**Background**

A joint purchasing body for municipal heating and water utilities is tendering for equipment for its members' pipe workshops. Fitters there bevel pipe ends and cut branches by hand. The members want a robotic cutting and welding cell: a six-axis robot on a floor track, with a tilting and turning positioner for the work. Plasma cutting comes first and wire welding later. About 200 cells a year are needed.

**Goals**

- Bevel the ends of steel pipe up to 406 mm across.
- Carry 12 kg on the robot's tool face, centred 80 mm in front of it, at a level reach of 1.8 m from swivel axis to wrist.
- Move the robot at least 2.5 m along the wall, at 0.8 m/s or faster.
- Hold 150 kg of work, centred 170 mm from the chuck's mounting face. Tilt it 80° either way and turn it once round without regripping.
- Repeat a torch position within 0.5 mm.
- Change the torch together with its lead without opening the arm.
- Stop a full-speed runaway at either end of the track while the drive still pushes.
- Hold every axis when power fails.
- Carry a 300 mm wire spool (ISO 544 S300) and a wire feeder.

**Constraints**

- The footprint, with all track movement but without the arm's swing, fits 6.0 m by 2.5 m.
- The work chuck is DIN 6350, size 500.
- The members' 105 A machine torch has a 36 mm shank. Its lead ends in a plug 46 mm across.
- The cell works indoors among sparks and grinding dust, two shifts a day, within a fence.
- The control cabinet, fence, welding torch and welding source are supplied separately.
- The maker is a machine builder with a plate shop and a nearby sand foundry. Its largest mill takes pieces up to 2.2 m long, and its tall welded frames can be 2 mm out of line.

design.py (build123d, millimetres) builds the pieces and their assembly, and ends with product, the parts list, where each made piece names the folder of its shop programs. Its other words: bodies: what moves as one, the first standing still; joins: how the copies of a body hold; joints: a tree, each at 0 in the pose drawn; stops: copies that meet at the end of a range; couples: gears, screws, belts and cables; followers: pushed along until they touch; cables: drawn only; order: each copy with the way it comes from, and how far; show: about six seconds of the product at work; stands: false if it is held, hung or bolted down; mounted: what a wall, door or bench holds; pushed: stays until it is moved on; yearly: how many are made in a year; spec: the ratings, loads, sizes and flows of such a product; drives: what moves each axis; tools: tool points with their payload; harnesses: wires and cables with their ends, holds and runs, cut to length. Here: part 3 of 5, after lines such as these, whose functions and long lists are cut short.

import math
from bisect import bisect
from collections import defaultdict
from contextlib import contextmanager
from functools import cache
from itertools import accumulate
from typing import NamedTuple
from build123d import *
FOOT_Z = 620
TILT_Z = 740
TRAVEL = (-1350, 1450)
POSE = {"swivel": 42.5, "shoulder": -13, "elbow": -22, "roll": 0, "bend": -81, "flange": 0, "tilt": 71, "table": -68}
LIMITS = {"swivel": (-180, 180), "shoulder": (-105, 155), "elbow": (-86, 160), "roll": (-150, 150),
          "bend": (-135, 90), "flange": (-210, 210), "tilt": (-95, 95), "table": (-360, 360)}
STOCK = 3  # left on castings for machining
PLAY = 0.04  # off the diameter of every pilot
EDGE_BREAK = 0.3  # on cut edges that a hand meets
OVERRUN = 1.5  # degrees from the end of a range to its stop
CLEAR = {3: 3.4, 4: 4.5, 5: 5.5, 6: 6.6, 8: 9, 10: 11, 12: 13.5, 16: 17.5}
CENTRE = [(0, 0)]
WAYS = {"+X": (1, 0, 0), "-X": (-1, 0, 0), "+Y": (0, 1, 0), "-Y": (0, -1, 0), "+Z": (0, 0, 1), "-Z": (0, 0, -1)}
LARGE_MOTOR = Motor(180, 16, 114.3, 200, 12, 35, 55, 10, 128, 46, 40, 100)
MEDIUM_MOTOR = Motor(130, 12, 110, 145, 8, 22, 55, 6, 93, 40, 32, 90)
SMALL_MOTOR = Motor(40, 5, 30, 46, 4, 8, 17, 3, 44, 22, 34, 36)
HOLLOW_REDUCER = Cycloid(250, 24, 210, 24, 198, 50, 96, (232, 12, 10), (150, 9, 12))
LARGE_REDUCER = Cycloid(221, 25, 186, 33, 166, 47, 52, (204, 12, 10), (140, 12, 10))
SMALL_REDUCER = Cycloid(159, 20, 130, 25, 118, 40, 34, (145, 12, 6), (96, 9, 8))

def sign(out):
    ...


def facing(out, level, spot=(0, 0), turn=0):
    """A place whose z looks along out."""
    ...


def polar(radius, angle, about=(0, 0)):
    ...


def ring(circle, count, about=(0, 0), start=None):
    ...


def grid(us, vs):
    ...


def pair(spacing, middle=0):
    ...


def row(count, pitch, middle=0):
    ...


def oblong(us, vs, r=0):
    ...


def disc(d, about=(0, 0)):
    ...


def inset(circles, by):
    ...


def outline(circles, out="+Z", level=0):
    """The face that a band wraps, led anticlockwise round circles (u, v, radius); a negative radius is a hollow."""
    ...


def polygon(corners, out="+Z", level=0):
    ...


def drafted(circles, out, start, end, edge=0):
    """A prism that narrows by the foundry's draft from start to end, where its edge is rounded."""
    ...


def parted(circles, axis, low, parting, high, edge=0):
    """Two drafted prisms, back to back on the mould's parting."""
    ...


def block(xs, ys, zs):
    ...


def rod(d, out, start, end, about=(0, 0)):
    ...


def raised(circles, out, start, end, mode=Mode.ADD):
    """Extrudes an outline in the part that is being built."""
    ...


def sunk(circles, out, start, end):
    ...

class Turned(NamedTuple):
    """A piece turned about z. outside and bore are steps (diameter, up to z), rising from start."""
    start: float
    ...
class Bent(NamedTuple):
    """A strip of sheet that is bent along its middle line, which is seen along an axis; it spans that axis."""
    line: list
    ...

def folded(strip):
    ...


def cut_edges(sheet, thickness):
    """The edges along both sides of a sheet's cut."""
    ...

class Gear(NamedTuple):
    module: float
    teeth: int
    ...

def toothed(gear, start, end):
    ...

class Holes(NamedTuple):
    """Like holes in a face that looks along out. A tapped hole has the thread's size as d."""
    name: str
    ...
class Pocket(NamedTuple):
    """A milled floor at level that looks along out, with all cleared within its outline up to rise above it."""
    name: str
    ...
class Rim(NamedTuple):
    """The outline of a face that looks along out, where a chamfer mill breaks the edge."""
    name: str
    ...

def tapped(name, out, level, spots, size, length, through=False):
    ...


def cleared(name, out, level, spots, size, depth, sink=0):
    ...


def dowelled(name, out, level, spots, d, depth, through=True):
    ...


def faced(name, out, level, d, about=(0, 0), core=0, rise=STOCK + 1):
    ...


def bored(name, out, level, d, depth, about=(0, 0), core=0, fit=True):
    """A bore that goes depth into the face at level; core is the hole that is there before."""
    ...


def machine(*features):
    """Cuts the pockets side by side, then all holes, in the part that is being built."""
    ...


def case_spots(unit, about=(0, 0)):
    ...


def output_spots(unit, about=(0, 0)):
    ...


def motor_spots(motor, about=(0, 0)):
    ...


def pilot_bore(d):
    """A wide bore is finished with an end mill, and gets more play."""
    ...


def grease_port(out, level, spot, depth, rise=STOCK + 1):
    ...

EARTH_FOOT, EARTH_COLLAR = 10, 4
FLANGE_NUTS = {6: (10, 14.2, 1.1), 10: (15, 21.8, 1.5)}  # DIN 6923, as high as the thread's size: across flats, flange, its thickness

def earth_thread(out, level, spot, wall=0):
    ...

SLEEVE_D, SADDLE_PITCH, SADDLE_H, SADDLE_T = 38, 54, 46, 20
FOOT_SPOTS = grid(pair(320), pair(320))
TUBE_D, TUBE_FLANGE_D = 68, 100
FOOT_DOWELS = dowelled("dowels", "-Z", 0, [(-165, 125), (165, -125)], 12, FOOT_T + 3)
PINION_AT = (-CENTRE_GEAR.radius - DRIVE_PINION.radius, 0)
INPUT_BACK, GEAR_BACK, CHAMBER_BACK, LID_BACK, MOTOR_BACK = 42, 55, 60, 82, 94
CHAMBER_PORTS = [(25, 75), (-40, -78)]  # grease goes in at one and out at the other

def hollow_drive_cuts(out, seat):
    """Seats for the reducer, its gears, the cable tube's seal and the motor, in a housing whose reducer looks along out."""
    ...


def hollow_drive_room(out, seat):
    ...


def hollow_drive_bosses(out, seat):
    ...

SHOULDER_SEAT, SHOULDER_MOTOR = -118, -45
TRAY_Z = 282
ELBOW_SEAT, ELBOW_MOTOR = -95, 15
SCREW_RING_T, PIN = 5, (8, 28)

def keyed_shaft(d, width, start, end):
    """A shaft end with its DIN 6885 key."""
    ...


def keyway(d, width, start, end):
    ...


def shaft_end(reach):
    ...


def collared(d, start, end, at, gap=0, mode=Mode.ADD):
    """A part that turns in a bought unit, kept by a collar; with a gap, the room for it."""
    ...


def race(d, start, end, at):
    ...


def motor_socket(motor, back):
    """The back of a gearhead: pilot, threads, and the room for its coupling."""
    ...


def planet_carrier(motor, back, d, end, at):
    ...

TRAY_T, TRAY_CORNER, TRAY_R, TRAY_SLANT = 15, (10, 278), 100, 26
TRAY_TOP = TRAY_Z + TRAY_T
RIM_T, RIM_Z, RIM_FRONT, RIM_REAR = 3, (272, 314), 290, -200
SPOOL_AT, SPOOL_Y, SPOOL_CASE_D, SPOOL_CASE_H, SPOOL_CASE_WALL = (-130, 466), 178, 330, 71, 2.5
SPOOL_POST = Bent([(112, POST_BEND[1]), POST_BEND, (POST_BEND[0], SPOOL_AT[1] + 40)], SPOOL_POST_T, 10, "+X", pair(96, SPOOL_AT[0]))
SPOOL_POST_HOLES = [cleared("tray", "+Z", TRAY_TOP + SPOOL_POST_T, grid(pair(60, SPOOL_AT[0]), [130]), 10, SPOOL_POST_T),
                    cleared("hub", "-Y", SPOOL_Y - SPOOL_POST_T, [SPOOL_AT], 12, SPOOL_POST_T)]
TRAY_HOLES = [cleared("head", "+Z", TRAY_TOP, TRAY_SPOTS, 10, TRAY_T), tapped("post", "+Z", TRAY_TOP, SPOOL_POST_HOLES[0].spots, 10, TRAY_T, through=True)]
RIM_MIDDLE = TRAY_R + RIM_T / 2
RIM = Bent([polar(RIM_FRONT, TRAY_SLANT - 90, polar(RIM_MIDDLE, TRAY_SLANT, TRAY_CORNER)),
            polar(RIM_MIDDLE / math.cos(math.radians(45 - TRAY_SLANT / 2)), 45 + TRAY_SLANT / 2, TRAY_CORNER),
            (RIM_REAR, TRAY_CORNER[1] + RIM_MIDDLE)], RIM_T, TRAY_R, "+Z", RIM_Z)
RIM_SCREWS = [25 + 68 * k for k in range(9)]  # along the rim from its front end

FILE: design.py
def on_rim(along, out=0):
    """A place on the tray's edge that looks outward."""
    arc = math.radians(90 - TRAY_SLANT) * RIM_MIDDLE
    round_corner = min(max(along - RIM_FRONT, 0), arc)
    turn = TRAY_SLANT + math.degrees(round_corner / RIM_MIDDLE)
    return Pos(*TRAY_CORNER) * Rot(0, 0, turn) * facing("+X", TRAY_R + out, (along - RIM_FRONT - round_corner, TRAY_Z + TRAY_T / 2))


RIM_THREAD = tapped("rim", "+Z", 0, CENTRE, 6, 10)


def make_spool_tray():
    horn = polar(RIM_FRONT - 8, TRAY_SLANT - 90, polar(TRAY_R - 8, TRAY_SLANT, TRAY_CORNER))
    with BuildPart() as tray:
        raised([(*horn, 8), (*TRAY_CORNER, TRAY_R), (RIM_REAR, TRAY_CORNER[1] + TRAY_R - 20, 20), (RIM_REAR, 110, 20), (36, 100, 10),
                (64, 172, -16), (23, -5, -191)], "+Z", TRAY_Z, TRAY_TOP)
        machine(*TRAY_HOLES)
        add([on_rim(along) * RIM_THREAD.cutter() for along in RIM_SCREWS], mode=Mode.SUBTRACT)
    return tray.part


def make_tray_rim():
    with BuildPart() as rim:
        folded(RIM)
        chamfer(cut_edges(rim, RIM_T), EDGE_BREAK)
        add([on_rim(along) * rod(CLEAR[6], "+Z", -1, RIM_T + 1) for along in RIM_SCREWS], mode=Mode.SUBTRACT)
    return rim.part


def make_spool_post():
    with BuildPart() as post:
        folded(SPOOL_POST)
        machine(*SPOOL_POST_HOLES)
    return post.part


def spool_dome(wall, start):
    """The outside of a half case, or with a wall its inside; the halves meet at z = 0."""
    slope, top = math.tan(math.radians(4)), SPOOL_CASE_H - wall
    dome = Solid.make_cone(SPOOL_CASE_D / 2 - wall - slope * start, SPOOL_CASE_D / 2 - wall - slope * top, top - start, Plane((0, 0, start)))
    bead = Solid.make_torus(95, 20 + wall, Plane((0, 0, SPOOL_CASE_H + 17)))
    return dome.fillet(18 - wall, dome.faces().sort_by(Axis.Z)[-1].edges()).cut(bead)


SPOOL_CASE_HOLE = Holes("hub", "+Z", SPOOL_CASE_H, CENTRE, 25, 4)
SPOOL_OUTLET = Holes("wire conduit", "+X", SPOOL_CASE_D / 2, [(0, 42)], 12, 10)


def make_spool_case():
    with BuildPart() as case:
        add(spool_dome(0, 0.5))  # the rims stay 1 apart
        add(spool_dome(SPOOL_CASE_WALL, -1), mode=Mode.SUBTRACT)
        machine(SPOOL_CASE_HOLE, SPOOL_OUTLET)
    return case.part


def make_conduit_fitting():
    with BuildPart() as fitting:
        revolve(Turned(-6, [(SPOOL_OUTLET.d + 0.2, 0), (18, 8), (15, 40)], [(9.2, 40)]).half(), Axis.Z)
    return fitting.part


SPINDLE_HALF, SPOOL_HALF, SPOOL_BORE = SPOOL_CASE_H - SPOOL_CASE_WALL, 51.5, 50
SPINDLE_THREADS = [tapped("ends", out, sign(out) * SPOOL_CASE_H, CENTRE, 12, 24) for out in ("+Z", "-Z")]


def make_hub_spindle():
    with BuildPart() as spindle:
        collared(32, -SPINDLE_HALF, SPINDLE_HALF, 0)
        raised(disc(SPOOL_CASE_HOLE.d - 0.5), "+Z", -SPOOL_CASE_H, SPOOL_CASE_H)  # the screws clamp steel, not the case
        machine(*SPINDLE_THREADS)
    return spindle.part


def make_hub_drum():
    with BuildPart() as drum:
        revolve(Turned(-SPOOL_HALF - 8, [(100, -SPOOL_HALF), (SPOOL_BORE, SPOOL_HALF + 12)]).half(), Axis.Z)
        race(32, -SPINDLE_HALF, SPINDLE_HALF, 0)
    return drum.part


def make_hub_nut():
    with BuildPart() as nut:
        with BuildSketch(Plane.XY.offset(SPOOL_HALF)):
            RegularPolygon(40, 8)
            Circle(SPOOL_BORE / 2, mode=Mode.SUBTRACT)
        extrude(amount=10)
    return nut.part


def make_wire_spool():
    """ISO 544 S300, wound."""
    with BuildPart() as spool:
        revolve(Turned(-SPOOL_HALF, [(300, 6 - SPOOL_HALF), (280, SPOOL_HALF - 6), (300, SPOOL_HALF)], [(SPOOL_BORE + 0.5, SPOOL_HALF)]).half(), Axis.Z)
    return spool.part


# ================================================================ floor track
class Tube(NamedTuple):
    """A hollow section to EN 10219."""
    width: float
    height: float
    wall: float

    @property
    def corner(self):
        return (2 if self.wall <= 6 else 2.5) * self.wall


def tubular(tube, out, length):
    section = oblong(pair(tube.width), pair(tube.height), tube.corner)
    raised(section, out, *pair(length))
    sunk(inset(section, tube.wall), out, *pair(length))


# The bed is three weldments, each short enough for the gantry mill, which cuts the seats and shoulders of rails and rack after welding.
# They are joined by fishplates, brought into line on their jacking screws
TRACK_MIDDLE, MIDDLE_LENGTH, END_LENGTH = 550, 2000, 1440
BED_PARTS = list(zip(row(3, (MIDDLE_LENGTH + END_LENGTH) / 2, TRACK_MIDDLE), (END_LENGTH, MIDDLE_LENGTH, END_LENGTH), (2, 3, 2)))  # x, length, sleepers
BED_GAP = 2
SLEEPER, SLEEPER_T = (200, 1060), 20
ANCHOR_D = 22
SLEEPER_EARTH = earth_thread("+Z", SLEEPER_T, (0, SLEEPER[1] / 2 - 20))
JACK_THREADS = tapped("jacking screws", "+Z", SLEEPER_T, grid([0], pair(SLEEPER[1] - 110)), 16, SLEEPER_T, through=True)
BEAM, BEAM_Y = Tube(100, 220, 6), 400
BEAM_Z = SLEEPER_T + BEAM.height / 2
RAIL_SEAT, RAIL_SEAT_Y = Tube(120, 80, 8), 290
STRIP_W, STRIP_STOCK, STRIP_T, SHOULDER_H, STRIP_Y = 100, 20, 16, 3, 280
STRIP_Z = SLEEPER_T + RAIL_SEAT.height
RAIL_Y, RAIL_Z = 305, STRIP_Z + STRIP_T
RAIL, RAIL_LENGTH, RAIL_PITCH, BLOCK_H = (34, 29), 4560, 80, 55  # profile rail, size 35
RAIL_X = TRACK_MIDDLE - RAIL_PITCH  # the blocks stay on the rails through the buffers' stroke
RAIL_BOLTS = cleared("rail", "+Z", RAIL[1], grid(row(RAIL_LENGTH // RAIL_PITCH, RAIL_PITCH), [0]), 8, RAIL[1], sink=12)
TRACK_PINION = Gear(3, 24, 0.2)
RACK_TEETH, RACK_PITCH_Y, RACK_SCREW_Y, RACK_BACK, RACK_H = 318, 225, 248, 36, 29
DRIVE_AT = (500, RACK_PITCH_Y - TRACK_PINION.radius)
RACK_X = DRIVE_AT[0] + 5 * math.pi * TRACK_PINION.module
RACK_DOWEL_SPAN = 23 * RAIL_PITCH
RACK_BOLTS = cleared("rack", "+Z", RACK_H, grid(row(37, RAIL_PITCH, TRACK_MIDDLE - RACK_X), [RACK_SCREW_Y - RACK_PITCH_Y]), 8, RACK_H, sink=12)
RACK_DOWELS = dowelled("strip", "+Z", RACK_H, grid(pair(RACK_DOWEL_SPAN, TRACK_MIDDLE - RACK_X), [RACK_SCREW_Y - RACK_PITCH_Y]), PIN[0], RACK_H)
FISHPLATE, FISHPLATE_T, FISHPLATE_PITCH, FISHPLATE_Z = (110, 140), 12, (66, 108), 150
FISHPLATE_THREADS = tapped("beams", "+Z", FISHPLATE_T, grid(*map(pair, FISHPLATE_PITCH)), 10, FISHPLATE_T, through=True)
GUARD_PITCH, GUARD_T, GUARD_SCREW_Z = 1580, 2, 221
GUARD_XS = row(3, GUARD_PITCH, 480)
GUARD_SIDE, GUARD_LOW = BEAM_Y + BEAM.width / 2 + GUARD_T / 2, GUARD_SCREW_Z - 7.5
NEAR_GUARD = Bent([(-GUARD_SIDE, GUARD_LOW), (-GUARD_SIDE, 244), (-420, 316), (-296, 316)], GUARD_T, 2, "+X", pair(GUARD_PITCH - 8))
FAR_COVER = Bent([(GUARD_SIDE, GUARD_LOW), (GUARD_SIDE, 243), (310, 243)], GUARD_T, 2, "+X", pair(GUARD_PITCH - 8))
GUARD_SPOTS = grid(row(3, 720), [GUARD_SCREW_Z])
GUARD_BOLTS = {out: cleared("beam", out, sign(out) * (GUARD_SIDE + GUARD_T / 2), GUARD_SPOTS, 6, GUARD_T) for out in ("-Y", "+Y")}
CARRIAGE_X, CARRIAGE_W, CARRIAGE_T, SKIM = (-380, 1280), 686, 25, 2
CARRIAGE_Z = RAIL_Z + BLOCK_H - SKIM
DECK = CARRIAGE_Z + CARRIAGE_T
POST_H, STOP_Y_TRACK = 220, RAIL_SEAT.width - RAIL_SEAT_Y
# Each post carries a hydraulic buffer, whose button the carriage's edge touches at the end of its travel. Within its stroke it stops a runaway
# at full speed with the drive still pushing. Its flange bears on the post, so the blow does not pull on the screws
BUFFER_D, BUFFER_LENGTH, BUFFER_STROKE = 45, 120, 50
BUFFER_FLANGE, BUFFER_FLANGE_T, BUFFER_PITCH = 80, 15, 56
BUFFER_BUTTON_D, BUFFER_BUTTON_H, BUFFER_ROD_D, BUFFER_GUIDE = 35, 15, 14, 40
BUFFER_REACH = BUFFER_FLANGE_T + BUFFER_STROKE + BUFFER_BUTTON_H
BUFFER_BOLTS = cleared("post", "+Z", BUFFER_FLANGE_T, grid(pair(BUFFER_PITCH), pair(BUFFER_PITCH)), 8, BUFFER_FLANGE_T)
POST_XS = [x + travel + way * (BUFFER_REACH + RAIL_SEAT.height / 2) for x, travel, way in zip(CARRIAGE_X, TRAVEL, (-1, 1))]
STOP_POST_Z = SLEEPER_T + POST_H / 2
BUFFER_RISE = CARRIAGE_Z + CARRIAGE_T / 2 - STOP_POST_Z
BUFFER_HOLE = Holes("buffer", "+Y", RAIL_SEAT.height / 2, [(0, BUFFER_RISE)], BUFFER_D + 1, RAIL_SEAT.height)
BUFFER_THREADS = tapped("buffer", "+Y", BUFFER_HOLE.level, grid(pair(BUFFER_PITCH), pair(BUFFER_PITCH, BUFFER_RISE)), 8, RAIL_SEAT.wall, through=True)
CHAIN_Y, CHAIN, CHAIN_R, CHAIN_LINK = 90, (130, 46), 200, 90
TROUGH_T, TROUGH_W = 6, 160
CHAIN_LOW = SLEEPER_T + TROUGH_T
CHAIN_HIGH = CHAIN_LOW + 2 * CHAIN_R
CHAIN_END, CHAIN_BEND, CHAIN_SADDLE_X, CHAIN_SADDLE_Y = 1350, 2250, 1315, CHAIN_Y - 16
CHAIN_SPOTS = grid([CHAIN_END + 18], pair(80, CHAIN_Y))
CHAIN_THREAD_SPOTS = CHAIN_SPOTS + grid([CHAIN_SADDLE_X], pair(SADDLE_PITCH, CHAIN_SADDLE_Y))
TROUGH = Bent([(CHAIN_Y + side * TROUGH_W / 2, CHAIN_LOW - TROUGH_T / 2 + up) for side, up in ((-1, 62), (-1, 0), (1, 0), (1, 62))],
              TROUGH_T, 8, "+X", (540, 2990))
CHAIN_BRACKET = Bent(grid((1205, 1270), [DECK + TROUGH_T / 2]) + grid((1270, 1400), [CHAIN_HIGH - TROUGH_T / 2]), TROUGH_T, 8, "+Y", pair(140, CHAIN_Y))
TROUGH_THREADS, CHAIN_BRACKET_THREADS = (tapped("chain and saddle", "+Z", z, CHAIN_THREAD_SPOTS, 6, TROUGH_T, through=True) for z in (CHAIN_LOW, CHAIN_HIGH))
CHAIN_BRACKET_BOLTS = cleared("carriage", "+Z", DECK + TROUGH_T, grid([1225], pair(100, CHAIN_Y)), 8, TROUGH_T)
CHAIN_BOLTS = [cleared("end link", "+Z", z + 5, CHAIN_SPOTS, 6, 5) for z in (CHAIN_LOW, CHAIN_HIGH)]


def make_sleeper():
    with BuildPart() as sleeper:
        with BuildSketch():
            RectangleRounded(*SLEEPER, 10)
            with GridLocations(110, SLEEPER[1] - 76, 2, 2):
                Circle(ANCHOR_D / 2, mode=Mode.SUBTRACT)
        extrude(amount=SLEEPER_T)
        chamfer(sleeper.faces().sort_by(Axis.Z)[-1].outer_wire().edges(), EDGE_BREAK)
        machine(SLEEPER_EARTH, JACK_THREADS)
    return sleeper.part


def beam_holes(length):
    """A beam is drilled alike from both ends, so that it fits either side of the bed; the guards hide most of the spare threads."""
    along = {side * (x + u - middle) for middle, size, _ in BED_PARTS if size == length for x in GUARD_XS for u, _ in GUARD_SPOTS for side in (1, -1)}
    guards = grid(sorted(x for x in along if abs(x) < length / 2), [GUARD_SCREW_Z - BEAM_Z])
    ends = grid(pair(length - FISHPLATE_PITCH[0]), pair(FISHPLATE_PITCH[1], FISHPLATE_Z - BEAM_Z))
    return [tapped("guards", "+Y", BEAM.width / 2, guards, 6, BEAM.wall, through=True), cleared("fishplates", "+Y", BEAM.width / 2, ends, 10, BEAM.wall)]


def bed_tube(section, length, holes=()):
    with BuildPart() as tube:
        tubular(section, "+X", length - BED_GAP)
        if length == END_LENGTH:  # these lie open at the ends of the track
            chamfer(tube.faces().filter_by(Axis.X).edges(), EDGE_BREAK)
        machine(*holes)
    return tube.part


def strip_cuts(length):
    """A rib stays between the two seats: the shoulder for the rail on one side, and for the rack's back on the other."""
    rib, ends = (RACK_PITCH_Y + RACK_BACK - STRIP_Y, RAIL_Y - RAIL[0] / 2 - STRIP_Y), pair(length + 30)
    lanes = ((-STRIP_W / 2 - 3, rib[0]), (rib[1], STRIP_W / 2 + 3))
    dowels = [dowelled("rack", "+Z", STRIP_T, grid(pair(RACK_DOWEL_SPAN), [RACK_SCREW_Y - STRIP_Y]), PIN[0], STRIP_T)] * (length == MIDDLE_LENGTH)
    return [Pocket("rib", "+Z", STRIP_T + SHOULDER_H, oblong(ends, (rib[0] - 2, rib[1] + 2), 11), STRIP_STOCK - STRIP_T - SHOULDER_H),
            *(Pocket("seat", "+Z", STRIP_T, oblong(ends, lane, 11), STRIP_STOCK - STRIP_T) for lane in lanes), *dowels,
            tapped("rail and rack", "+Z", STRIP_T, grid(row(length // RAIL_PITCH, RAIL_PITCH), (RACK_SCREW_Y - STRIP_Y, RAIL_Y - STRIP_Y)), 8, STRIP_T,
                   through=True)]


def seat_strip(length):
    with BuildPart() as bar:
        raised(oblong(pair(length - BED_GAP), pair(STRIP_W)), "+Z", 0, STRIP_STOCK)
        machine(*strip_cuts(length))
    return bar.part


def make_track_beam():
    return bed_tube(BEAM, MIDDLE_LENGTH, beam_holes(MIDDLE_LENGTH))


def make_end_beam():
    return bed_tube(BEAM, END_LENGTH, beam_holes(END_LENGTH))


def make_rail_seat():
    return bed_tube(RAIL_SEAT, MIDDLE_LENGTH)


def make_end_seat():
    return bed_tube(RAIL_SEAT, END_LENGTH)


def make_rail_strip():
    return seat_strip(MIDDLE_LENGTH)


def make_end_strip():
    return seat_strip(END_LENGTH)


def make_fishplate():
    with BuildPart() as plate:
        with BuildSketch():
            RectangleRounded(*FISHPLATE, 6)
        extrude(amount=FISHPLATE_T)
        machine(FISHPLATE_THREADS)
    return plate.part


def make_stop_post():
    with BuildPart() as post:
        tubular(RAIL_SEAT, "+Z", POST_H)
        machine(BUFFER_HOLE, BUFFER_THREADS)
    return post.part


def make_track_buffer():
    """The shock absorber's body. The back of its flange is z = 0."""
    with BuildPart() as buffer:
        revolve(Turned(BUFFER_FLANGE_T - BUFFER_LENGTH, [(BUFFER_D, BUFFER_FLANGE_T)]).half(), Axis.Z)
        raised(oblong(pair(BUFFER_FLANGE), pair(BUFFER_FLANGE), 6), "+Z", 0, BUFFER_FLANGE_T)
        sunk(disc(BUFFER_ROD_D), "+Z", BUFFER_FLANGE_T - BUFFER_GUIDE - BUFFER_STROKE - 2, BUFFER_FLANGE_T)
        machine(BUFFER_BOLTS)
    return buffer.part


def make_buffer_rod():
    """It stands out, where the unit's own spring returns it; at the end of the stroke its button lands on the body."""
    steps = [(BUFFER_ROD_D - PLAY, BUFFER_REACH - BUFFER_BUTTON_H), (BUFFER_BUTTON_D, BUFFER_REACH)]
    with BuildPart() as plunger:
        revolve(Turned(BUFFER_FLANGE_T - BUFFER_GUIDE, steps).half(), Axis.Z)
    return plunger.part


def rail_section(gap=0):
    w, h = RAIL[0] / 2 + gap, RAIL[1] + gap
    side = [(w, 0), (w, 9), (w - 5, 13), (w - 5, 18 - gap), (w, 22 - gap), (w, h)]
    return polygon(side + [(-y, z) for y, z in side[::-1]], "+X")


def make_rail():
    with BuildPart() as rail:
        extrude(rail_section(), amount=RAIL_LENGTH / 2, both=True)
        machine(RAIL_BOLTS)
    return rail.part


BLOCK_THREADS = tapped("carriage", "+Z", BLOCK_H, grid(pair(50), pair(50)), 8, 12)
BLOCK_SPOTS = grid((*pair(560), 1000), pair(2 * RAIL_Y))  # four round the pedestal, two under the plasma source


def make_guide_block():
    with BuildPart() as guide:
        raised(oblong(pair(70), (7.5, BLOCK_H), 2), "+X", -56, 56)
        extrude(rail_section(0.04), amount=60, both=True, mode=Mode.SUBTRACT)
        machine(BLOCK_THREADS)
    return guide.part


def make_rack():
    """Its pitch line is the x axis, with a gap at the origin."""
    m = TRACK_PINION.module
    pitch, slope, half = math.pi * m, math.tan(math.radians(20)), RACK_TEETH * math.pi * m / 2
    tooth = [(side * (pitch / 4 + y * slope), y) for side in (-1, 1) for y in (1.25 * m, -m)[::-side]]
    with BuildPart() as rack:
        edge = [(x + u, y) for x in row(RACK_TEETH, pitch) for u, y in tooth]
        extrude(polygon([(-half, 1.25 * m), *edge, (half, 1.25 * m), (half, RACK_BACK), (-half, RACK_BACK)]), amount=RACK_H, dir=(0, 0, 1))
        machine(RACK_BOLTS, RACK_DOWELS)
    return rack.part


def make_near_guard():
    with BuildPart() as guard:
        folded(NEAR_GUARD)
        chamfer(cut_edges(guard, GUARD_T), EDGE_BREAK)
        machine(GUARD_BOLTS["-Y"])
    return guard.part


def make_far_cover():
    with BuildPart() as cover:
        folded(FAR_COVER)
        chamfer(cut_edges(cover, GUARD_T), EDGE_BREAK)
        machine(GUARD_BOLTS["+Y"])
    return cover.part


def make_chain_trough():
    with BuildPart() as trough:
        folded(TROUGH)
        chamfer(cut_edges(trough, TROUGH_T), EDGE_BREAK)
        machine(TROUGH_THREADS)
    return trough.part


def make_earth_stud():
    with BuildPart() as stud:
        with BuildSketch():
            RegularPolygon(6.5, 6, major_radius=False)
        extrude(amount=EARTH_COLLAR)
        raised(disc(6), "+Z", -EARTH_FOOT, EARTH_COLLAR + 12)
    return stud.part


def make_flange_nut(d):
    flats, flange, rim = FLANGE_NUTS[d]
    with BuildPart() as nut:
        with BuildSketch():
            RegularPolygon(flats / 2, 6, major_radius=False)
        extrude(amount=d)
        raised(disc(flange), "+Z", 0, rim)
        sunk(disc(d), "+Z", 0, d)
    return nut.part


def make_chain_bracket():
    with BuildPart() as bracket:
        folded(CHAIN_BRACKET)
        machine(CHAIN_BRACKET_BOLTS, CHAIN_BRACKET_THREADS)
    return bracket.part


def make_energy_chain():
    width, height = CHAIN
    middle = CHAIN_LOW + height / 2 + CHAIN_R
    loop = [(CHAIN_END - 300, middle, CHAIN_R), (CHAIN_BEND, middle, CHAIN_R)]
    links = [Pos(CHAIN_BEND - k * CHAIN_LINK, CHAIN_Y, middle + side * CHAIN_R) for k in range(10) for side in (1, -1)]
    links += [Pos(CHAIN_BEND, CHAIN_Y, middle) * Rot(0, 180 * k / 7, 0) * Pos(0, 0, CHAIN_R) for k in range(1, 7)]
    with BuildPart() as chain:
        for y in pair(width - 10, CHAIN_Y):
            raised(inset(loop, -height / 2), "+Y", *pair(10, y))
        sunk(inset(loop, height / 2), "+Y", *pair(width, CHAIN_Y))
        sunk(oblong((0, CHAIN_END), (0, 600)), "+Y", *pair(width, CHAIN_Y))
        add([link * block(pair(26), pair(width - 4), pair(2, z)) for link in links for z in pair(height - 3)])
        for bolts in CHAIN_BOLTS:
            raised(oblong((CHAIN_END, CHAIN_END + 36), pair(width, CHAIN_Y)), "+Z", bolts.level - bolts.depth, bolts.level)
        machine(*CHAIN_BOLTS)
    return chain.part


# ================================================================ carriage, pedestal and what rides with them
TRACK_GEARBOX_BACK, TRACK_GEARBOX_PILOT, TRACK_SHOULDER = 126, 110, 28
TRACK_GEARBOX_BOLTS = cleared("carriage", "-Z", -14, ring(165, 4, start=0), 10, 14)
TRACK_PINION_BLANK = Turned(0, [(56, 17), (TRACK_PINION.tip_d, 49)], [(LARGE_MOTOR.shaft, 49)])
TRACK_SHAFT_END = TRACK_SHOULDER + TRACK_PINION_BLANK.end - 1
PEDESTAL_FOOT, PEDESTAL_FOOT_T, PEDESTAL_TOP, PEDESTAL_TOP_T = (690, 540), 17, (440, 460), 22
PEDESTAL_Z = DECK - SKIM
LEG_Z = (PEDESTAL_Z + PEDESTAL_FOOT_T, FOOT_Z - PEDESTAL_TOP_T)
LEG_HALF, LEG_T = 200, 8
LEG = Bent([(x, side * (LEG_HALF - LEG_T / 2)) for x, side in ((75, -1), (LEG_HALF - LEG_T / 2, -1), (LEG_HALF - LEG_T / 2, 1), (75, 1))], LEG_T, 10, "+Z", LEG_Z)
GUSSET, GUSSET_T, GUSSET_Y = (105, 295), 8, 170
PEDESTAL_BOLTS = cleared("carriage", "+Z", PEDESTAL_FOOT_T, grid(row(4, 210), pair(480)), 16, PEDESTAL_FOOT_T)
# Foot and top are faced after welding.
PEDESTAL_SOLE = Pocket("sole", "-Z", 0, oblong(*map(pair, PEDESTAL_FOOT), 12), STOCK)
PEDESTAL_TOP_CUTS = [Pocket("robot seat", "+Z", PEDESTAL_TOP_T, oblong(*map(pair, PEDESTAL_TOP), 12), STOCK),
                     tapped("robot foot", "+Z", PEDESTAL_TOP_T, FOOT_SPOTS, 16, PEDESTAL_TOP_T, through=True),
                     dowelled("robot foot", "+Z", PEDESTAL_TOP_T, FOOT_DOWELS.spots, FOOT_DOWELS.d, 16, through=False)]
LEG_THREADS = [tapped("tie mount", out, sign(out) * LEG_HALF, [(130, 380)], 6, LEG_T, through=True) for out in ("+Y", "-Y")]
# The arm's harness and the torch's extension hang through a window in the pedestal's top, and are tied side by side to a post on the swivel's
# axis. From there they rise free for over 600, which takes the half turn each way at under 300 degrees a metre
PEDESTAL_WINDOW, CABLE_POST, CABLE_POST_Y, TWIST_TIE_H, TWIST_PITCH = 260, (70, 120), 20, 106, 24
CABLE_POST_THREADS = tapped("tie mounts", "+Z", GUSSET_T, grid(pair(TWIST_PITCH), [TWIST_TIE_H]), 6, GUSSET_T, through=True)
HATCH_W, HATCH_T = 200, 2
HATCH_BOLTS = cleared("legs", "+Y", LEG_HALF + HATCH_T, grid(pair(HATCH_W - 24), (335, 560)), 6, HATCH_T)
HATCH_THREADS = [tapped("hatch", out, sign(out) * LEG_HALF, HATCH_BOLTS.spots[2:], 6, LEG_T, through=True) for out in ("+Y", "-Y")]
BOOM, BOOM_LENGTH, BOOM_AT = Tube(40, 40, 3), 345, (140, 535)
CLEANER_X = -LEG_HALF - BOOM_LENGTH - GUSSET_T
CLEANER_BOLTS = cleared("cleaner", "+Z", GUSSET_T, grid(pair(76), pair(50)), 8, GUSSET_T)
CLEANER_THREADS = tapped("boom", "+X", 0, CLEANER_BOLTS.spots, 8, 14)
BOTTLE_XS, BOTTLE_Z, CUP_H = (72, 140), -205, 20
SOURCE_X, SOURCE, SOURCE_Y, SOURCE_Z = 985, (245, 510, 460), -145, 553
SOURCE_SPOTS = grid(pair(160, SOURCE_X), (-240, 60))
STAND_WEB = 135
SOURCE_STAND = Bent([(185, DECK + 2), (STAND_WEB, DECK + 2), (STAND_WEB, SOURCE_Z - 5), (55, SOURCE_Z - 5)], 4, 4, "+Y", pair(390))
STAND_Y = -90
STAND_HOLES = [cleared("carriage", "+Z", DECK + 4, grid([168], pair(300)), 8, 4),
               cleared("source", "-Z", SOURCE_Z - 7, grid([80], pair(300)), 8, 4)]
STAND_THREADS = tapped("tie mounts", "+X", STAND_WEB + 2, grid([160], (480, 430)), 6, 4, through=True)
SOURCE_TRAY = Bent([(SOURCE_X + side * 138, z) for side, z in ((-1, 620), (-1, SOURCE_Z - 1.5), (1, SOURCE_Z - 1.5), (1, 620))], 3, 3, "+Y",
                   pair(SOURCE[1] + 20, SOURCE_Y))
SOURCE_TRAY_HOLES = cleared("source", "+Z", SOURCE_Z, SOURCE_SPOTS, 8, 3)
SOURCE_THREADS = tapped("feet", "-Z", 0, [(x - SOURCE_X, y - SOURCE_Y) for x, y in SOURCE_SPOTS], 8, 16)
BLOCK_BOLTS = cleared("guide blocks", "+Z", CARRIAGE_T, [(x + u, y + v) for x, y in BLOCK_SPOTS for u, v in BLOCK_THREADS.spots], 8, CARRIAGE_T, sink=8)
DECK_SADDLE = (860, 175)
CARRIAGE_EARTH = earth_thread("+Z", CARRIAGE_T, (690, 270))
CARRIAGE_SEATS = [*(Pocket("block seat", "-Z", SKIM, oblong(pair(130, x), pair(84, y), 11), SKIM) for x, y in BLOCK_SPOTS),
                  Pocket("pedestal seat", "+Z", CARRIAGE_T - SKIM, oblong(*(pair(side + 4) for side in PEDESTAL_FOOT), 12), SKIM, 150)]
CARRIAGE_CUTS = [CARRIAGE_EARTH, tapped("pedestal", "+Z", CARRIAGE_T, PEDESTAL_BOLTS.spots, 16, CARRIAGE_T, through=True),
                 tapped("saddle", "+Z", CARRIAGE_T, grid(DECK_SADDLE[:1], pair(SADDLE_PITCH, DECK_SADDLE[1])), 6, 12),
                 tapped("gearbox", "+Z", CARRIAGE_T, ring(165, 4, DRIVE_AT, 0), 10, CARRIAGE_T, through=True),
                 tapped("stands and bracket", "+Z", CARRIAGE_T, grid(pair(336, SOURCE_X), pair(300, STAND_Y)) + CHAIN_BRACKET_BOLTS.spots, 8,
                        CARRIAGE_T, through=True)]


def carriage_blank():
    """The gearbox has room in its hole to set the mesh; the window lies under the pedestal's foot."""
    holes = [disc(TRACK_GEARBOX_PILOT + 1, DRIVE_AT), oblong(pair(400), pair(260), 40)]
    return outline(oblong(CARRIAGE_X, pair(CARRIAGE_W), 15)) - [outline(hole) for hole in holes]


def make_carriage():
    with BuildPart() as carriage:
        extrude(carriage_blank(), amount=CARRIAGE_T, dir=(0, 0, 1))
        chamfer(cut_edges(carriage, CARRIAGE_T), EDGE_BREAK)
        machine(*CARRIAGE_SEATS, BLOCK_BOLTS, *CARRIAGE_CUTS)
    return carriage.part


def make_track_gearbox_case():
    with BuildPart() as case:
        revolve(Turned(-TRACK_GEARBOX_BACK, [(120, TRACK_GEARBOX_BOLTS.level), (190, 0), (TRACK_GEARBOX_PILOT, 20)]).half(), Axis.Z)
        raised(oblong(pair(130), pair(130), 16), "+Z", -TRACK_GEARBOX_BACK, 24 - TRACK_GEARBOX_BACK)
        race(60, MEDIUM_MOTOR.reach + 10 - TRACK_GEARBOX_BACK, TRACK_SHOULDER, 0)
        motor_socket(MEDIUM_MOTOR, TRACK_GEARBOX_BACK)
        machine(TRACK_GEARBOX_BOLTS)
    return case.part


def make_track_gearbox_output():
    with BuildPart() as output:
        planet_carrier(MEDIUM_MOTOR, TRACK_GEARBOX_BACK, 60, TRACK_SHOULDER, 0)
        keyed_shaft(LARGE_MOTOR.shaft, LARGE_MOTOR.key, TRACK_SHOULDER, TRACK_SHAFT_END)
        machine(shaft_end(TRACK_SHAFT_END))
    return output.part


def make_track_pinion():
    with BuildPart() as pinion:
        revolve(TRACK_PINION_BLANK.half(), Axis.Z)
        toothed(TRACK_PINION, 0, TRACK_PINION_BLANK.end)
        keyway(LARGE_MOTOR.shaft, LARGE_MOTOR.key, 0, TRACK_PINION_BLANK.end)
    return pinion.part


def make_pedestal_foot():
    with BuildPart() as foot:
        with BuildSketch():
            RectangleRounded(*PEDESTAL_FOOT, 15)
        extrude(amount=PEDESTAL_FOOT_T)
        chamfer(foot.faces().sort_by(Axis.Z)[-1].edges(), EDGE_BREAK)
        machine(PEDESTAL_BOLTS)
    return foot.part


def make_pedestal_leg():
    with BuildPart() as leg:
        folded(LEG)
        machine(*LEG_THREADS, *HATCH_THREADS)
    return leg.part


def pedestal_top_blank():
    with BuildSketch() as blank:
        RectangleRounded(*PEDESTAL_TOP, 10)
        Circle(PEDESTAL_WINDOW / 2, mode=Mode.SUBTRACT)
    return blank.face()


def make_pedestal_top():
    with BuildPart() as top:
        extrude(pedestal_top_blank(), amount=PEDESTAL_TOP_T)
        chamfer(cut_edges(top, PEDESTAL_TOP_T), EDGE_BREAK)
        machine(*PEDESTAL_TOP_CUTS[1:])
    return top.part


def make_cable_post():
    with BuildPart() as post:
        raised(oblong(pair(CABLE_POST[0]), (0, CABLE_POST[1]), 4), "+Z", 0, GUSSET_T)
        machine(CABLE_POST_THREADS)
    return post.part


def make_pedestal_hatch():
    with BuildPart() as hatch:
        raised(oblong(pair(HATCH_W), (LEG_Z[0] + 20, LEG_Z[1] - 6), 6), "+Y", LEG_HALF, HATCH_BOLTS.level)
        chamfer(hatch.faces().sort_by(Axis.Y)[-1].edges(), EDGE_BREAK)
        machine(HATCH_BOLTS)
    return hatch.part


def make_gusset():
    width, height = GUSSET
    with BuildPart() as gusset:
        with BuildSketch():
            Polygon((0, 0), (width, 0), (width, 15), (15, height), (0, height), align=None)
        extrude(amount=GUSSET_T)
    return gusset.part


def make_cleaner_boom():
    with BuildPart() as boom:
        tubular(BOOM, "+X", BOOM_LENGTH)
    return boom.part


def make_boom_plate():
    with BuildPart() as plate:
        with BuildSketch():
            RectangleRounded(106, 80, 8)
            Circle(8, mode=Mode.SUBTRACT)  # vents the boom
        extrude(amount=GUSSET_T)
        machine(CLEANER_BOLTS)
    return plate.part


def make_torch_cleaner():
    """Reamer, nozzle vice and wire cutter, with cups for the bottles."""
    with BuildPart() as cleaner:
        raised(oblong((-90, 0), pair(120), 6), "+Z", BOTTLE_Z - 4, 60)
        raised(oblong((-165, -90), pair(90), 6), "+Z", -150, 130)
        raised(oblong((-135, 5), pair(100), 6), "+Z", 130, 145)
        raised(oblong((-35, 5), pair(50), 4), "+Z", 60, 185)
        for x in (-72, -50):
            raised(disc(14, (x, -30)), "+Z", 60, 130)
        raised(oblong((-5, 180), pair(80), 10), "+Z", BOTTLE_Z - 4, BOTTLE_Z)
        for x in BOTTLE_XS:
            raised(disc(67, (x, 0)), "+Z", BOTTLE_Z, BOTTLE_Z + CUP_H)
            sunk(disc(63, (x, 0)), "+Z", BOTTLE_Z, BOTTLE_Z + CUP_H)
        sunk(disc(30, (-85, 0)), "+Z", 110, 145)
        machine(CLEANER_THREADS)
    return cleaner.part


def make_bottle():
    with BuildPart() as bottle:
        revolve(polygon([(0, 0), (31, 0), (31, 85), (13, 135), (13, 142), (15, 142), (15, 162), (0, 162)], "-Y"), Axis.Z)
    return bottle.part


def make_source_stand():
    with BuildPart() as stand:
        folded(SOURCE_STAND)
        chamfer(cut_edges(stand, SOURCE_STAND.thickness), EDGE_BREAK)
        machine(*STAND_HOLES, STAND_THREADS)
    return stand.part


def make_source_tray():
    with BuildPart() as tray:
        folded(SOURCE_TRAY)
        chamfer(cut_edges(tray, SOURCE_TRAY.thickness), EDGE_BREAK)
        machine(SOURCE_TRAY_HOLES)
    return tray.part


END_CAP = 45


def make_source_cover():
    width, depth, height = SOURCE
    with BuildPart() as cover:
        raised(oblong(pair(width - 6), (0, height), 22), "+Y", *pair(depth - 2 * END_CAP))
        for z in row(3, 14, 395):
            for x in pair(width - 6):
                sunk(oblong(pair(100, 60), pair(6, z)), "+X", *pair(4, x))
        machine(SOURCE_THREADS)
    return cover.part


def make_source_end(front):
    """An end cap with its handle, looking toward -y. The front one has the display, knobs and lead sockets."""
    width, depth, height = SOURCE
    face = -depth / 2
    with BuildPart() as end:
        raised(oblong(pair(width), (0, height + 52), 30), "+Y", face, face + END_CAP)
        sunk(oblong(pair(width - 70), (height, height + 32), 14), "+Y", face, face + END_CAP)
        for z in row(7, 18, 100):
            sunk(oblong(pair(170), pair(8, z)), "+Y", face, face + 6)
        if front:
            sunk(oblong(pair(200), (345, 440), 10), "+Y", face, face + 10)
            sunk(oblong((-85, -25), (385, 428), 3), "+Y", face, face + 13)
            for x in (10, 65):
                raised(disc(26, (x, 408)), "+Y", face - 4, face + 10)
            sunk(oblong((-95, 20), (185, 325), 16), "+Y", face, face + 25)
    return end.part


# ================================================================ positioner
BED, BED_T = (520, 900), 20
TOWER_HALF, TOWER_GAP, TOWER_DEPTH, SHELL_T, TOWER_PLATE_T = 148, 400, 200, 6, 20
SHELL_MIDDLE = TOWER_HALF - SHELL_T / 2
FACET = SHELL_MIDDLE * math.tan(math.radians(22.5))
SHELL = Bent([(SHELL_MIDDLE, BED_T), (SHELL_MIDDLE, TILT_Z + FACET), (FACET, TILT_Z + SHELL_MIDDLE), (0, TILT_Z + SHELL_MIDDLE)], SHELL_T, 8, "+Y", pair(TOWER_DEPTH))
TIE = Tube(250, 400, 8)
TOWER_FACE = TOWER_GAP / 2 + TOWER_PLATE_T
CABLE_HOLE = (-50, 330 - TILT_Z)
TILT_BEARING = (70, 125, 31)
TILT_SEAT = TOWER_FACE + 12
SHOULDER_BACK, ELBOW_BACK = SHOULDER_MOTOR - SHOULDER_SEAT, ELBOW_MOTOR - ELBOW_SEAT
TILT_HOUSING = Turned(-SHOULDER_BACK, [(236, -8), (276, 12), (235.5, 17)],
                      [(pilot_bore(LARGE_MOTOR.pilot), -60), (170, -LARGE_REDUCER.back - 2), (pilot_bore(LARGE_REDUCER.pilot), 0),
                       (226, 17)])
TILT_HOUSING_CUTS = [cleared("tower", "-Z", -8, ring(256, 8), 10, 20), tapped("motor", "-Z", -SHOULDER_BACK, motor_spots(LARGE_MOTOR), 12, 24),
                     tapped("reducer case", "+Z", 0, case_spots(LARGE_REDUCER), 10, 18)]
# Grease goes in and out through the housing's back, by cross holes that set screws shut.
TILT_PORTS = Holes("grease ports", "-Z", -SHOULDER_BACK, ring(206, 2), 8, 26, 12)
TILT_CROSS_HOLES = [Holes("grease way", out, sign(out) * 118, [(0, TILT_PORTS.depth - SHOULDER_BACK)], 8, 34, 10) for out in ("+Y", "-Y")]
# The welded towers need not be in line: the near bearing aligns itself and floats 3 each way along its bore, and its housing shifts 3 each way
# on its screws, which are tightened last, when the finished cradle has found its place.
TILT_BEARING_Z, FLOAT = 44, 3

BEARING_HOUSING = Turned(0, [(226, 14), (156, 78)], [(110, TILT_BEARING_Z - FLOAT), (TILT_BEARING[1] + PLAY / 2, 78)])  # G7
BEARING_HOUSING_BOLTS = Holes("tower", "+Z", 14, ring(194, 6), 10 + 2 * FLOAT, 14)
BEARING_COVER_BOLTS = cleared("housing", "+Z", 4, ring(140, 4), 5, 4)
BEARING_COVER_THREADS = tapped("cover", "+Z", BEARING_HOUSING.end, BEARING_COVER_BOLTS.spots, 5, 14)
BOX_X, BOX_Z, BOX_DEPTH = (25, 135), (390, 560), 175
BOX_BOLTS = cleared("tower", "+Z", 4, grid(pair(70, sum(BOX_X) / 2), (BOX_Z[0] - TILT_Z - 11, BOX_Z[1] - TILT_Z + 11)), 6, 4)
DRIVE_PLATE_THREADS = [tapped("tilt housing", "+Z", 0, TILT_HOUSING_CUTS[0].spots, 10, TOWER_PLATE_T, through=True),
                       tapped("tie mount", "+Z", 0, [(50, -260)], 6, 12)]
TOWER_EARTH = earth_thread("+Z", 0, (5, -200))
BEARING_PLATE_THREADS = [tapped("bearing housing", "+Z", 0, BEARING_HOUSING_BOLTS.spots, 10, TOWER_PLATE_T, through=True),
                         tapped("junction box", "+Z", 0, BOX_BOLTS.spots, 6, 12), TOWER_EARTH, tapped("tie mount", "+Z", 0, [(-115, -190)], 6, 12)]
CRADLE_CHEEK_T, CRADLE_Y, CRADLE_TOP, WING_T = 30, 190, 116, 24
# The cheeks' flanks meet discs that are welded to the towers
CHEEK_R, TILT_STOP = 105, (44, 25)
TILT_STOP_ANGLE = LIMITS["tilt"][1] + OVERRUN
TILT_STOP_AT = polar(CHEEK_R + TILT_STOP[0] / 2, -TILT_STOP_ANGLE, polar(90, 90 - TILT_STOP_ANGLE))
CHEEK_THREAD = tapped("tie mount", "-Z", 0, [(0, -90)], 6, 12)
WING_SPOTS = grid(row(3, 85), pair(2 * CRADLE_Y - CRADLE_CHEEK_T))
# A dowel and a diamond pin in each cheek put the trunnion on the reducer's axis within about 0.1. All four holes of the housing are reamed in the
# holding that mills both wings, and a cheek's in the holding that mills its edge, which is zeroed on its pilot
WING_PIN_XS = pair(124)
WING_DOWELS = dowelled("cheeks", "-Z", CRADLE_TOP, grid(WING_PIN_XS, pair(2 * CRADLE_Y - CRADLE_CHEEK_T)), PIN[0], WING_T + STOCK)
CHEEK_DOWELS = dowelled("wing dowels", "+Y", CRADLE_TOP, grid(WING_PIN_XS, [CRADLE_CHEEK_T / 2]), PIN[0], PIN[1] / 2 + 1, through=False)
CRADLE_BOLTS = cleared("output", "-Z", 0, output_spots(LARGE_REDUCER), 10, CRADLE_CHEEK_T, sink=11)
CRADLE_CHEEK_CUTS = [bored("output pilot", "+Z", CRADLE_CHEEK_T, pilot_bore(LARGE_REDUCER.output_d), 5, core=50), CRADLE_BOLTS, CHEEK_THREAD,
                     Pocket("top edge", "+Y", CRADLE_TOP, oblong(pair(260), (-12, CRADLE_CHEEK_T + 12), 12), STOCK + 1),
                     tapped("wing", "+Y", CRADLE_TOP, grid(row(3, 85), [CRADLE_CHEEK_T / 2]), 12, 24), CHEEK_DOWELS]
TILT_TRUNNION = Turned(0, [(LARGE_REDUCER.output_d - PLAY, 12), (80, 35 + TILT_BEARING_Z), (TILT_BEARING[0] + 0.02, 123)], [(52, 123)])  # m6
TRUNNION_THREADS = tapped("cheek", "-Z", 0, output_spots(LARGE_REDUCER)[::2], 10, 12, through=True)
TABLE_SEAT, TABLE_PARTING, TABLE_RIM, TABLE_HOUSING_D = 121, 128, 158, 282
WING_TOP = CRADLE_TOP + WING_T
# A pad and two bushes insulate the brush from the housing, so that no work current crosses the reducer
BRUSH_X, BRUSH_Z, BRUSH_PAD_T, BRUSH_FOOT = 203, 137, 4, (36, 80)
BRUSH_SEAT = BRUSH_Z - BRUSH_PAD_T
WING_BOLTS = cleared("cheeks", "+Z", WING_TOP, WING_SPOTS, 12, WING_T)
BRUSH_BOLTS = Holes("bushes", "+Z", 5, grid([0], pair(56)), 9, 5)
BRUSH_BUSH = Turned(-8.5, [(BRUSH_BOLTS.d - 0.2, 0), (20, 3)], [(6.2, 3)])
TABLE_PORTS = [grease_port("-Z", TABLE_SEAT - 77, spot, 18) for spot in CHAMBER_PORTS]
TABLE_HOUSING_CUTS = [
    faced("rim", "+Z", TABLE_RIM, TABLE_HOUSING_D + 4, core=250),
    faced("reducer seat", "+Z", TABLE_SEAT, 256, core=184),
    *hollow_drive_cuts("+Z", TABLE_SEAT), *TABLE_PORTS[0], *TABLE_PORTS[1],
    *(Pocket("wing", "-Z", CRADLE_TOP, oblong(pair(250), pair(44, y), 12), STOCK + 1) for y in pair(2 * CRADLE_Y - CRADLE_CHEEK_T)),
    *(faced("screw seat", "+Z", WING_TOP, 24, spot) for spot in WING_SPOTS), WING_BOLTS, WING_DOWELS,
    Pocket("brush seat", "+Z", BRUSH_SEAT, oblong(pair(48, BRUSH_X), pair(104), 11), WING_TOP + STOCK - BRUSH_SEAT),
    tapped("brush holder", "+Z", BRUSH_SEAT, [(BRUSH_X, y) for _, y in BRUSH_BOLTS.spots], 6, 13),
    Pocket("gate", "+Z", CRADLE_TOP - 4, oblong((BRUSH_X + 19, BRUSH_X + 45), pair(110), 11), WING_T + 8),
]
FACEPLATE_D, FACEPLATE_T, FACEPLATE_RECESS = 500, 21, 4
FACEPLATE_WINDOWS, FACEPLATE_WINDOW_D = (300, 6), 60
FACEPLATE_Z = TABLE_SEAT + HOLLOW_REDUCER.output - FACEPLATE_RECESS
# DIN 6350, size 500: a recess of 420 H7, 5 deep, and six M16 on a circle of 458.
CHUCK_D, CHUCK_H, CHUCK_BORE, CHUCK_RECESS, SPIGOT_H = 500, 130, 200, 420, 4
CHUCK_BOLTS = cleared("faceplate", "+Z", CHUCK_H, ring(458, 6), 16, CHUCK_H, sink=28)
FACEPLATE_BOLTS = cleared("reducer output", "+Z", FACEPLATE_T + SPIGOT_H, output_spots(HOLLOW_REDUCER), 12, FACEPLATE_T + SPIGOT_H)
# The brush runs on a milled track that is unbroken from the windows out to the chuck's threads
BRUSH_TRACK = Pocket("brush track", "-Z", 0.5, disc(FACEPLATE_D + 6), 0.5, spigot=2 * BRUSH_X - 32)
FACEPLATE_CUTS = [BRUSH_TRACK, bored("output pilot", "-Z", 0, pilot_bore(HOLLOW_REDUCER.output_d), FACEPLATE_RECESS, core=TUBE_FLANGE_D),
                  Pocket("chuck seat", "+Z", FACEPLATE_T, disc(FACEPLATE_D + 6), SPIGOT_H, mouth=SPIGOT_H, spigot=CHUCK_RECESS - 0.15),
                  FACEPLATE_BOLTS, tapped("chuck", "+Z", FACEPLATE_T, CHUCK_BOLTS.spots, 16, FACEPLATE_T, through=True)]
FACEPLATE_RIMS = [Rim("rim", out, level, disc(FACEPLATE_D)) for out, level in (("-Z", BRUSH_TRACK.level), ("+Z", FACEPLATE_T))]
PIPE_D, PIPE_WALL, PIPE_LENGTH, JAW_W, JAW_STEP = 406.4, 8, 90, 56, 38


def make_positioner_bed():
    with BuildPart() as bed:
        with BuildSketch():
            RectangleRounded(*BED, 20)
            with GridLocations(BED[0] - 80, (BED[1] - 80) / 2, 2, 3):
                Circle(ANCHOR_D / 2, mode=Mode.SUBTRACT)
        extrude(amount=BED_T)
        chamfer(bed.faces().sort_by(Axis.Z)[-1].edges(), EDGE_BREAK)
    return bed.part


def make_tower_shell():
    with BuildPart() as shell:
        folded(SHELL)
        chamfer(cut_edges(shell, SHELL_T), EDGE_BREAK)
    return shell.part


def make_tower_tie():
    with BuildPart() as tie:
        tubular(TIE, "+Y", TOWER_GAP)
    return tie.part


def tower_plate(drive):
    """The tilt axis is the origin, and the plate's side within the tower is z = 0."""
    side = [(TOWER_HALF - SHELL_T, BED_T - TILT_Z, 0), *((x, z - TILT_Z, r - SHELL_T) for x, z, r in SHELL.circles()[1:3])]
    with BuildPart() as plate:
        raised(side + [(-x, z, r) for x, z, r in side[::-1]], "+Z", -TOWER_PLATE_T, 0)
        sunk(disc(236 if drive else 120), "+Z", -TOWER_PLATE_T, 0)
        sunk(disc(60, (CABLE_HOLE[0] * (-1 if drive else 1), CABLE_HOLE[1])), "+Z", -TOWER_PLATE_T, 0)
        machine(*(DRIVE_PLATE_THREADS if drive else BEARING_PLATE_THREADS))
    return plate.part


def make_drive_plate():
    return tower_plate(drive=True)


def make_bearing_plate():
    return tower_plate(drive=False)


def make_tilt_stop():
    with BuildPart() as stop:
        with BuildSketch():
            Circle(TILT_STOP[0] / 2)
        extrude(amount=TILT_STOP[1])
    return stop.part


def make_tilt_housing():
    with BuildPart() as housing:
        revolve(TILT_HOUSING.half(), Axis.Z)
        machine(*TILT_HOUSING_CUTS, *TILT_CROSS_HOLES)
        machine(TILT_PORTS)
    return housing.part


def make_bearing_housing():
    with BuildPart() as housing:
        revolve(BEARING_HOUSING.half(), Axis.Z)
        machine(BEARING_HOUSING_BOLTS, BEARING_COVER_THREADS)
    return housing.part


def make_bearing_cover():
    with BuildPart() as cover:
        with BuildSketch():
            Circle(BEARING_HOUSING.outside[-1][0] / 2)
            Circle(BEARING_HOUSING.bore[0][0] / 2, mode=Mode.SUBTRACT)
        extrude(amount=BEARING_COVER_BOLTS.depth)
        machine(BEARING_COVER_BOLTS)
    return cover.part


def make_tilt_trunnion():
    with BuildPart() as trunnion:
        revolve(TILT_TRUNNION.half(), Axis.Z)
        machine(TRUNNION_THREADS)
    return trunnion.part


def cradle_cheek_blank():
    top = CRADLE_TOP + STOCK - 2
    return outline([(0, 0, CHEEK_R), (CHEEK_R - 2, top, 2), (2 - CHEEK_R, top, 2)]) - outline(disc(56))


def make_cradle_cheek():
    with BuildPart() as cheek:
        extrude(cradle_cheek_blank(), amount=CRADLE_CHEEK_T, dir=(0, 0, 1))
        machine(*CRADLE_CHEEK_CUTS)
    return cheek.part


@cache
def table_housing_outside():
    with BuildPart() as housing:
        add(parted(disc(TABLE_HOUSING_D), "Z", TABLE_SEAT - 78, TABLE_PARTING, TABLE_RIM + STOCK, edge=2))
        for wing in (oblong(pair(220), pair(2 * CRADLE_Y), 12), oblong((100, BRUSH_X + 20), pair(80), 12)):
            add(parted(wing, "Z", CRADLE_TOP - STOCK, TABLE_PARTING, WING_TOP + 2, edge=2))
        add(hollow_drive_bosses("+Z", TABLE_SEAT)[0])
        add(drafted(oblong(pair(139, PINION_AT[0]), pair(139), 22), "+Z", TABLE_PARTING, TABLE_SEAT - MOTOR_BACK - STOCK))
    return housing.part


@cache
def table_housing_room():
    with BuildPart() as room:
        add(parted(disc(262), "Z", TABLE_SEAT + STOCK, TABLE_RIM + STOCK, TABLE_RIM + 40))
        add(hollow_drive_room("+Z", TABLE_SEAT))
    return room.part


def make_table_housing():
    with BuildPart() as housing:
        add(table_housing_outside())
        add(table_housing_room(), mode=Mode.SUBTRACT)
        machine(*TABLE_HOUSING_CUTS)
    return housing.part


def faceplate_blank():
    holes = [disc(TUBE_FLANGE_D + 2), *(disc(FACEPLATE_WINDOW_D, spot) for spot in ring(*FACEPLATE_WINDOWS))]
    return outline(disc(FACEPLATE_D)) - [outline(hole) for hole in holes]


def make_faceplate():
    with BuildPart() as faceplate:
        extrude(faceplate_blank(), amount=FACEPLATE_T + SPIGOT_H, dir=(0, 0, 1))
        machine(*FACEPLATE_CUTS)
        chamfer([edge for rim in FACEPLATE_RIMS for edge in rim.edges(faceplate)], EDGE_BREAK)
    return faceplate.part


def make_chuck_body():
    with BuildPart() as chuck:
        revolve(Turned(0, [(486, 12), (CHUCK_D, CHUCK_H)], [(CHUCK_RECESS, SPIGOT_H + 1), (CHUCK_BORE, CHUCK_H)]).half(), Axis.Z)
        with BuildSketch(Plane.XY.offset(CHUCK_H)):
            with PolarLocations(CHUCK_D / 3, 3):
                Rectangle(CHUCK_D / 2.5, JAW_W)
        extrude(amount=-40, mode=Mode.SUBTRACT)
        key_socket = block((CHUCK_D / 2 - 25, CHUCK_D / 2), pair(19), pair(19, 60))
        add([key_socket.rotate(Axis.Z, angle) for angle in (60, 180, 300)], mode=Mode.SUBTRACT)
        machine(CHUCK_BOLTS)
    return chuck.part


def make_chuck_jaw():
    """Its upper step grips the pipe from within."""
    with BuildPart() as jaw:
        raised(disc(PIPE_D - 2 * PIPE_WALL), "+Z", CHUCK_H, CHUCK_H + 2 * JAW_STEP)
        raised(oblong((110, CHUCK_D), pair(JAW_W)), "+Z", 0, CHUCK_D, Mode.INTERSECT)
        raised(oblong((110, 255), pair(JAW_W)), "+Z", CHUCK_H - 40, CHUCK_H + JAW_STEP)
        raised(oblong((255, 292), pair(JAW_W)), "+Z", CHUCK_H - 40, CHUCK_H + 6)
        for x in (262, 280):
            sunk(oblong(pair(9, x), pair(JAW_W)), "+Z", CHUCK_H - 40, CHUCK_H - 32)
    return jaw.part


def make_pipe_ring():
    with BuildPart() as pipe:
        with BuildSketch():
            Circle(PIPE_D / 2)
            Circle(PIPE_D / 2 - PIPE_WALL, mode=Mode.SUBTRACT)
        extrude(amount=PIPE_LENGTH)
    return pipe.part


# The work cable's lug is clamped on the holder's M10 stud by a flange nut
BRUSH_STUD, BRUSH_STUD_LENGTH, CABLE_LUG_T = (42, 0), 18, 3


def make_brush_holder():
    with BuildPart() as holder:
        raised(oblong(*map(pair, BRUSH_FOOT), 6), "+Z", 0, BRUSH_BOLTS.level)
        raised(oblong((0, 54), pair(24), 6), "+Z", 0, BRUSH_BOLTS.level)
        raised(disc(10, BRUSH_STUD), "+Z", -BRUSH_STUD_LENGTH, 0)
        raised(oblong(pair(32), pair(34), 3), "+Z", 0, 26)
        sunk(oblong(pair(24), pair(26)), "+Z", 8, 26)
        machine(BRUSH_BOLTS)
    return holder.part


def make_brush_pad():
    with BuildPart() as pad:
        with BuildSketch():
            RectangleRounded(BRUSH_FOOT[0] + 6, BRUSH_FOOT[1] + 6, 6)
            with Locations(*BRUSH_BOLTS.spots):
                Circle(BRUSH_BOLTS.d / 2, mode=Mode.SUBTRACT)
        extrude(amount=BRUSH_PAD_T)
    return pad.part


def make_brush_bush():
    with BuildPart() as bush:
        revolve(BRUSH_BUSH.half(), Axis.Z)
    return bush.part


def make_brush():
    with BuildPart() as brush:
        raised(oblong(pair(24), pair(26)), "+Z", 8, FACEPLATE_Z + BRUSH_TRACK.level - BRUSH_Z)
    return brush.part


BOX_SOCKETS = grid(pair(70, sum(BOX_Z) / 2 - TILT_Z), (50, 110))  # on its side toward -x


def make_junction_box():
    heights = [z - TILT_Z for z in BOX_Z]
    with BuildPart() as box:
        raised(oblong(BOX_X, (heights[0] - 20, heights[1] + 20), 6), "+Z", 0, BOX_BOLTS.level)
        raised(oblong(BOX_X, heights, 8), "+Z", 0, BOX_DEPTH - 12)
        raised(inset(oblong(BOX_X, heights, 8), -2), "+Z", BOX_DEPTH - 12, BOX_DEPTH)
        for spot in BOX_SOCKETS:
            raised(disc(26, spot), "+X", BOX_X[0] - 10, BOX_X[0])
        machine(BOX_BOLTS)
    return box.part


# ================================================================ fitting: every copy's place, body and step
PLACES, BODIES, JOINS, ORDER, JOINTS, COUPLES, DRIVES = defaultdict(list), defaultdict(list), [], [], [], [], []
SCREWS = {"Screw": "ISO4762", "Button screw": "ISO7380", "Set screw": "ISO4026"}
MOTORS = {LARGE_MOTOR: "Large", MEDIUM_MOTOR: "Medium", SMALL_MOTOR: "Small"}
REDUCERS = {HOLLOW_REDUCER: "Hollow", LARGE_REDUCER: "Large", SMALL_REDUCER: "Small"}
# At the joint: N m without end, N m at the peak, degrees a second (on the track N and mm). Bend and flange peak at what their reducers bear.
RATINGS = {"track": (2000, 5000, 1000), "swivel": (850, 2400, 210), "shoulder": (1200, 3000, 210), "elbow": (410, 1000, 220),
           "roll": (26, 90, 435), "bend": (24, 51, 435), "flange": (12, 40, 700), "tilt": (1100, 3000, 80), "table": (850, 2400, 70)}
SERVOS = {}


def at(frame, *where):
    return [round(v, 3) for v in (frame * Pos(*where)).position]


def toward(frame, out="+Z"):
    return [round(v, 6) for v in (frame * Pos(*WAYS[out])).position - frame.position]


def copy(piece, body, place):
    PLACES[piece].append(place)
    BODIES[body].append(name := f"{piece}-{len(PLACES[piece])}")
    return name


def step(names, frame, out, travel):
    ORDER.append({"put": names, "from": toward(frame, out), "travel": travel})
    return names


def fit(piece, body, place, out="+Z", travel=60, **joins):
    """Puts a copy in its place, from the side out of its own frame. joins: press=copy, weld=[copies] and so on."""
    name, = step([copy(piece, body, place)], place, out, travel)
    JOINS.extend([name, other, how] for how, others in joins.items() for other in ([others] if isinstance(others, str) else others))
    return name


def fit_unit(parts, out="+Z", travel=60):
    """Puts in the parts (piece, body, place) of a bought unit together."""
    return step([copy(*part) for part in parts], parts[0][2], out, travel)


def screws(size, body, frame, seats, kind="Screw", singly=False):
    seats, sink = (seats.seats(), seats.sink[1]) if isinstance(seats, Holes) else (seats, 0)
    places = [frame * seat for seat in seats]
    for batch in ([place] for place in places) if singly else [places]:
        step([copy(f"{kind} {size}", body, place) for place in batch], batch[0], "+Z", int(size.split("x")[1]) + sink + 2)


def by_way_of(frame, *moves):
    """The last copy came in round a corner; the moves lead from its place outward."""
    ORDER[-1] = {"put": ORDER[-1]["put"], "path": [[length * v for v in toward(frame, out)] for out, length in moves]}


@contextmanager
def aside(name, frame, out="+Z", travel=100):
    """What is fitted within is built on the bench, and goes in as one."""
    first = len(ORDER)
    yield
    ORDER[first:] = [{"group": name, "steps": ORDER[first:]}]
    step(["@" + name], frame, out, travel)


def hinge(name, on, frame, out="+Z", moves=None):
    limits = {"range": [limit - POSE[name] for limit in LIMITS[name]]} if name in LIMITS else {}
    JOINTS.append({"name": name, "type": "hinge", "on": on, "moves": moves or name, "at": at(frame, 0, 0, 0), "axis": toward(frame, out), **limits})


def geared(name, on, frame, drive, between, **how):
    """A shaft about the frame's z that turns with the joint drive."""
    hinge(name, on, frame)
    COUPLES.append({"follows": name, "drive": drive, "between": between, **how})


def fit_bearing(name, place, inner, outer, out="+Z", travel=40):
    return fit_unit([(f"{name} inner ring", inner, place), (f"{name} outer ring", outer, place)], out, travel)


def fit_plug(body, frame, port):
    screws("M8x10", body, frame, port)


def fit_motor(axis, motor, body, frame):
    size = MOTORS[motor]
    parts = [(f"{size} {part}", f"{axis} rotor" if part == "rotor" else body, frame) for part in ("stator", "rotor", "brake", "encoder")]
    stator, rotor, brake, encoder = fit_unit(parts, "-Z", motor.reach + 5)
    SERVOS[axis] = motor, frame, (brake, encoder)
    DRIVES.append({"joint": axis, "by": [stator, rotor], **dict(zip(("rated", "peak", "speed"), RATINGS[axis])), "brake": True})
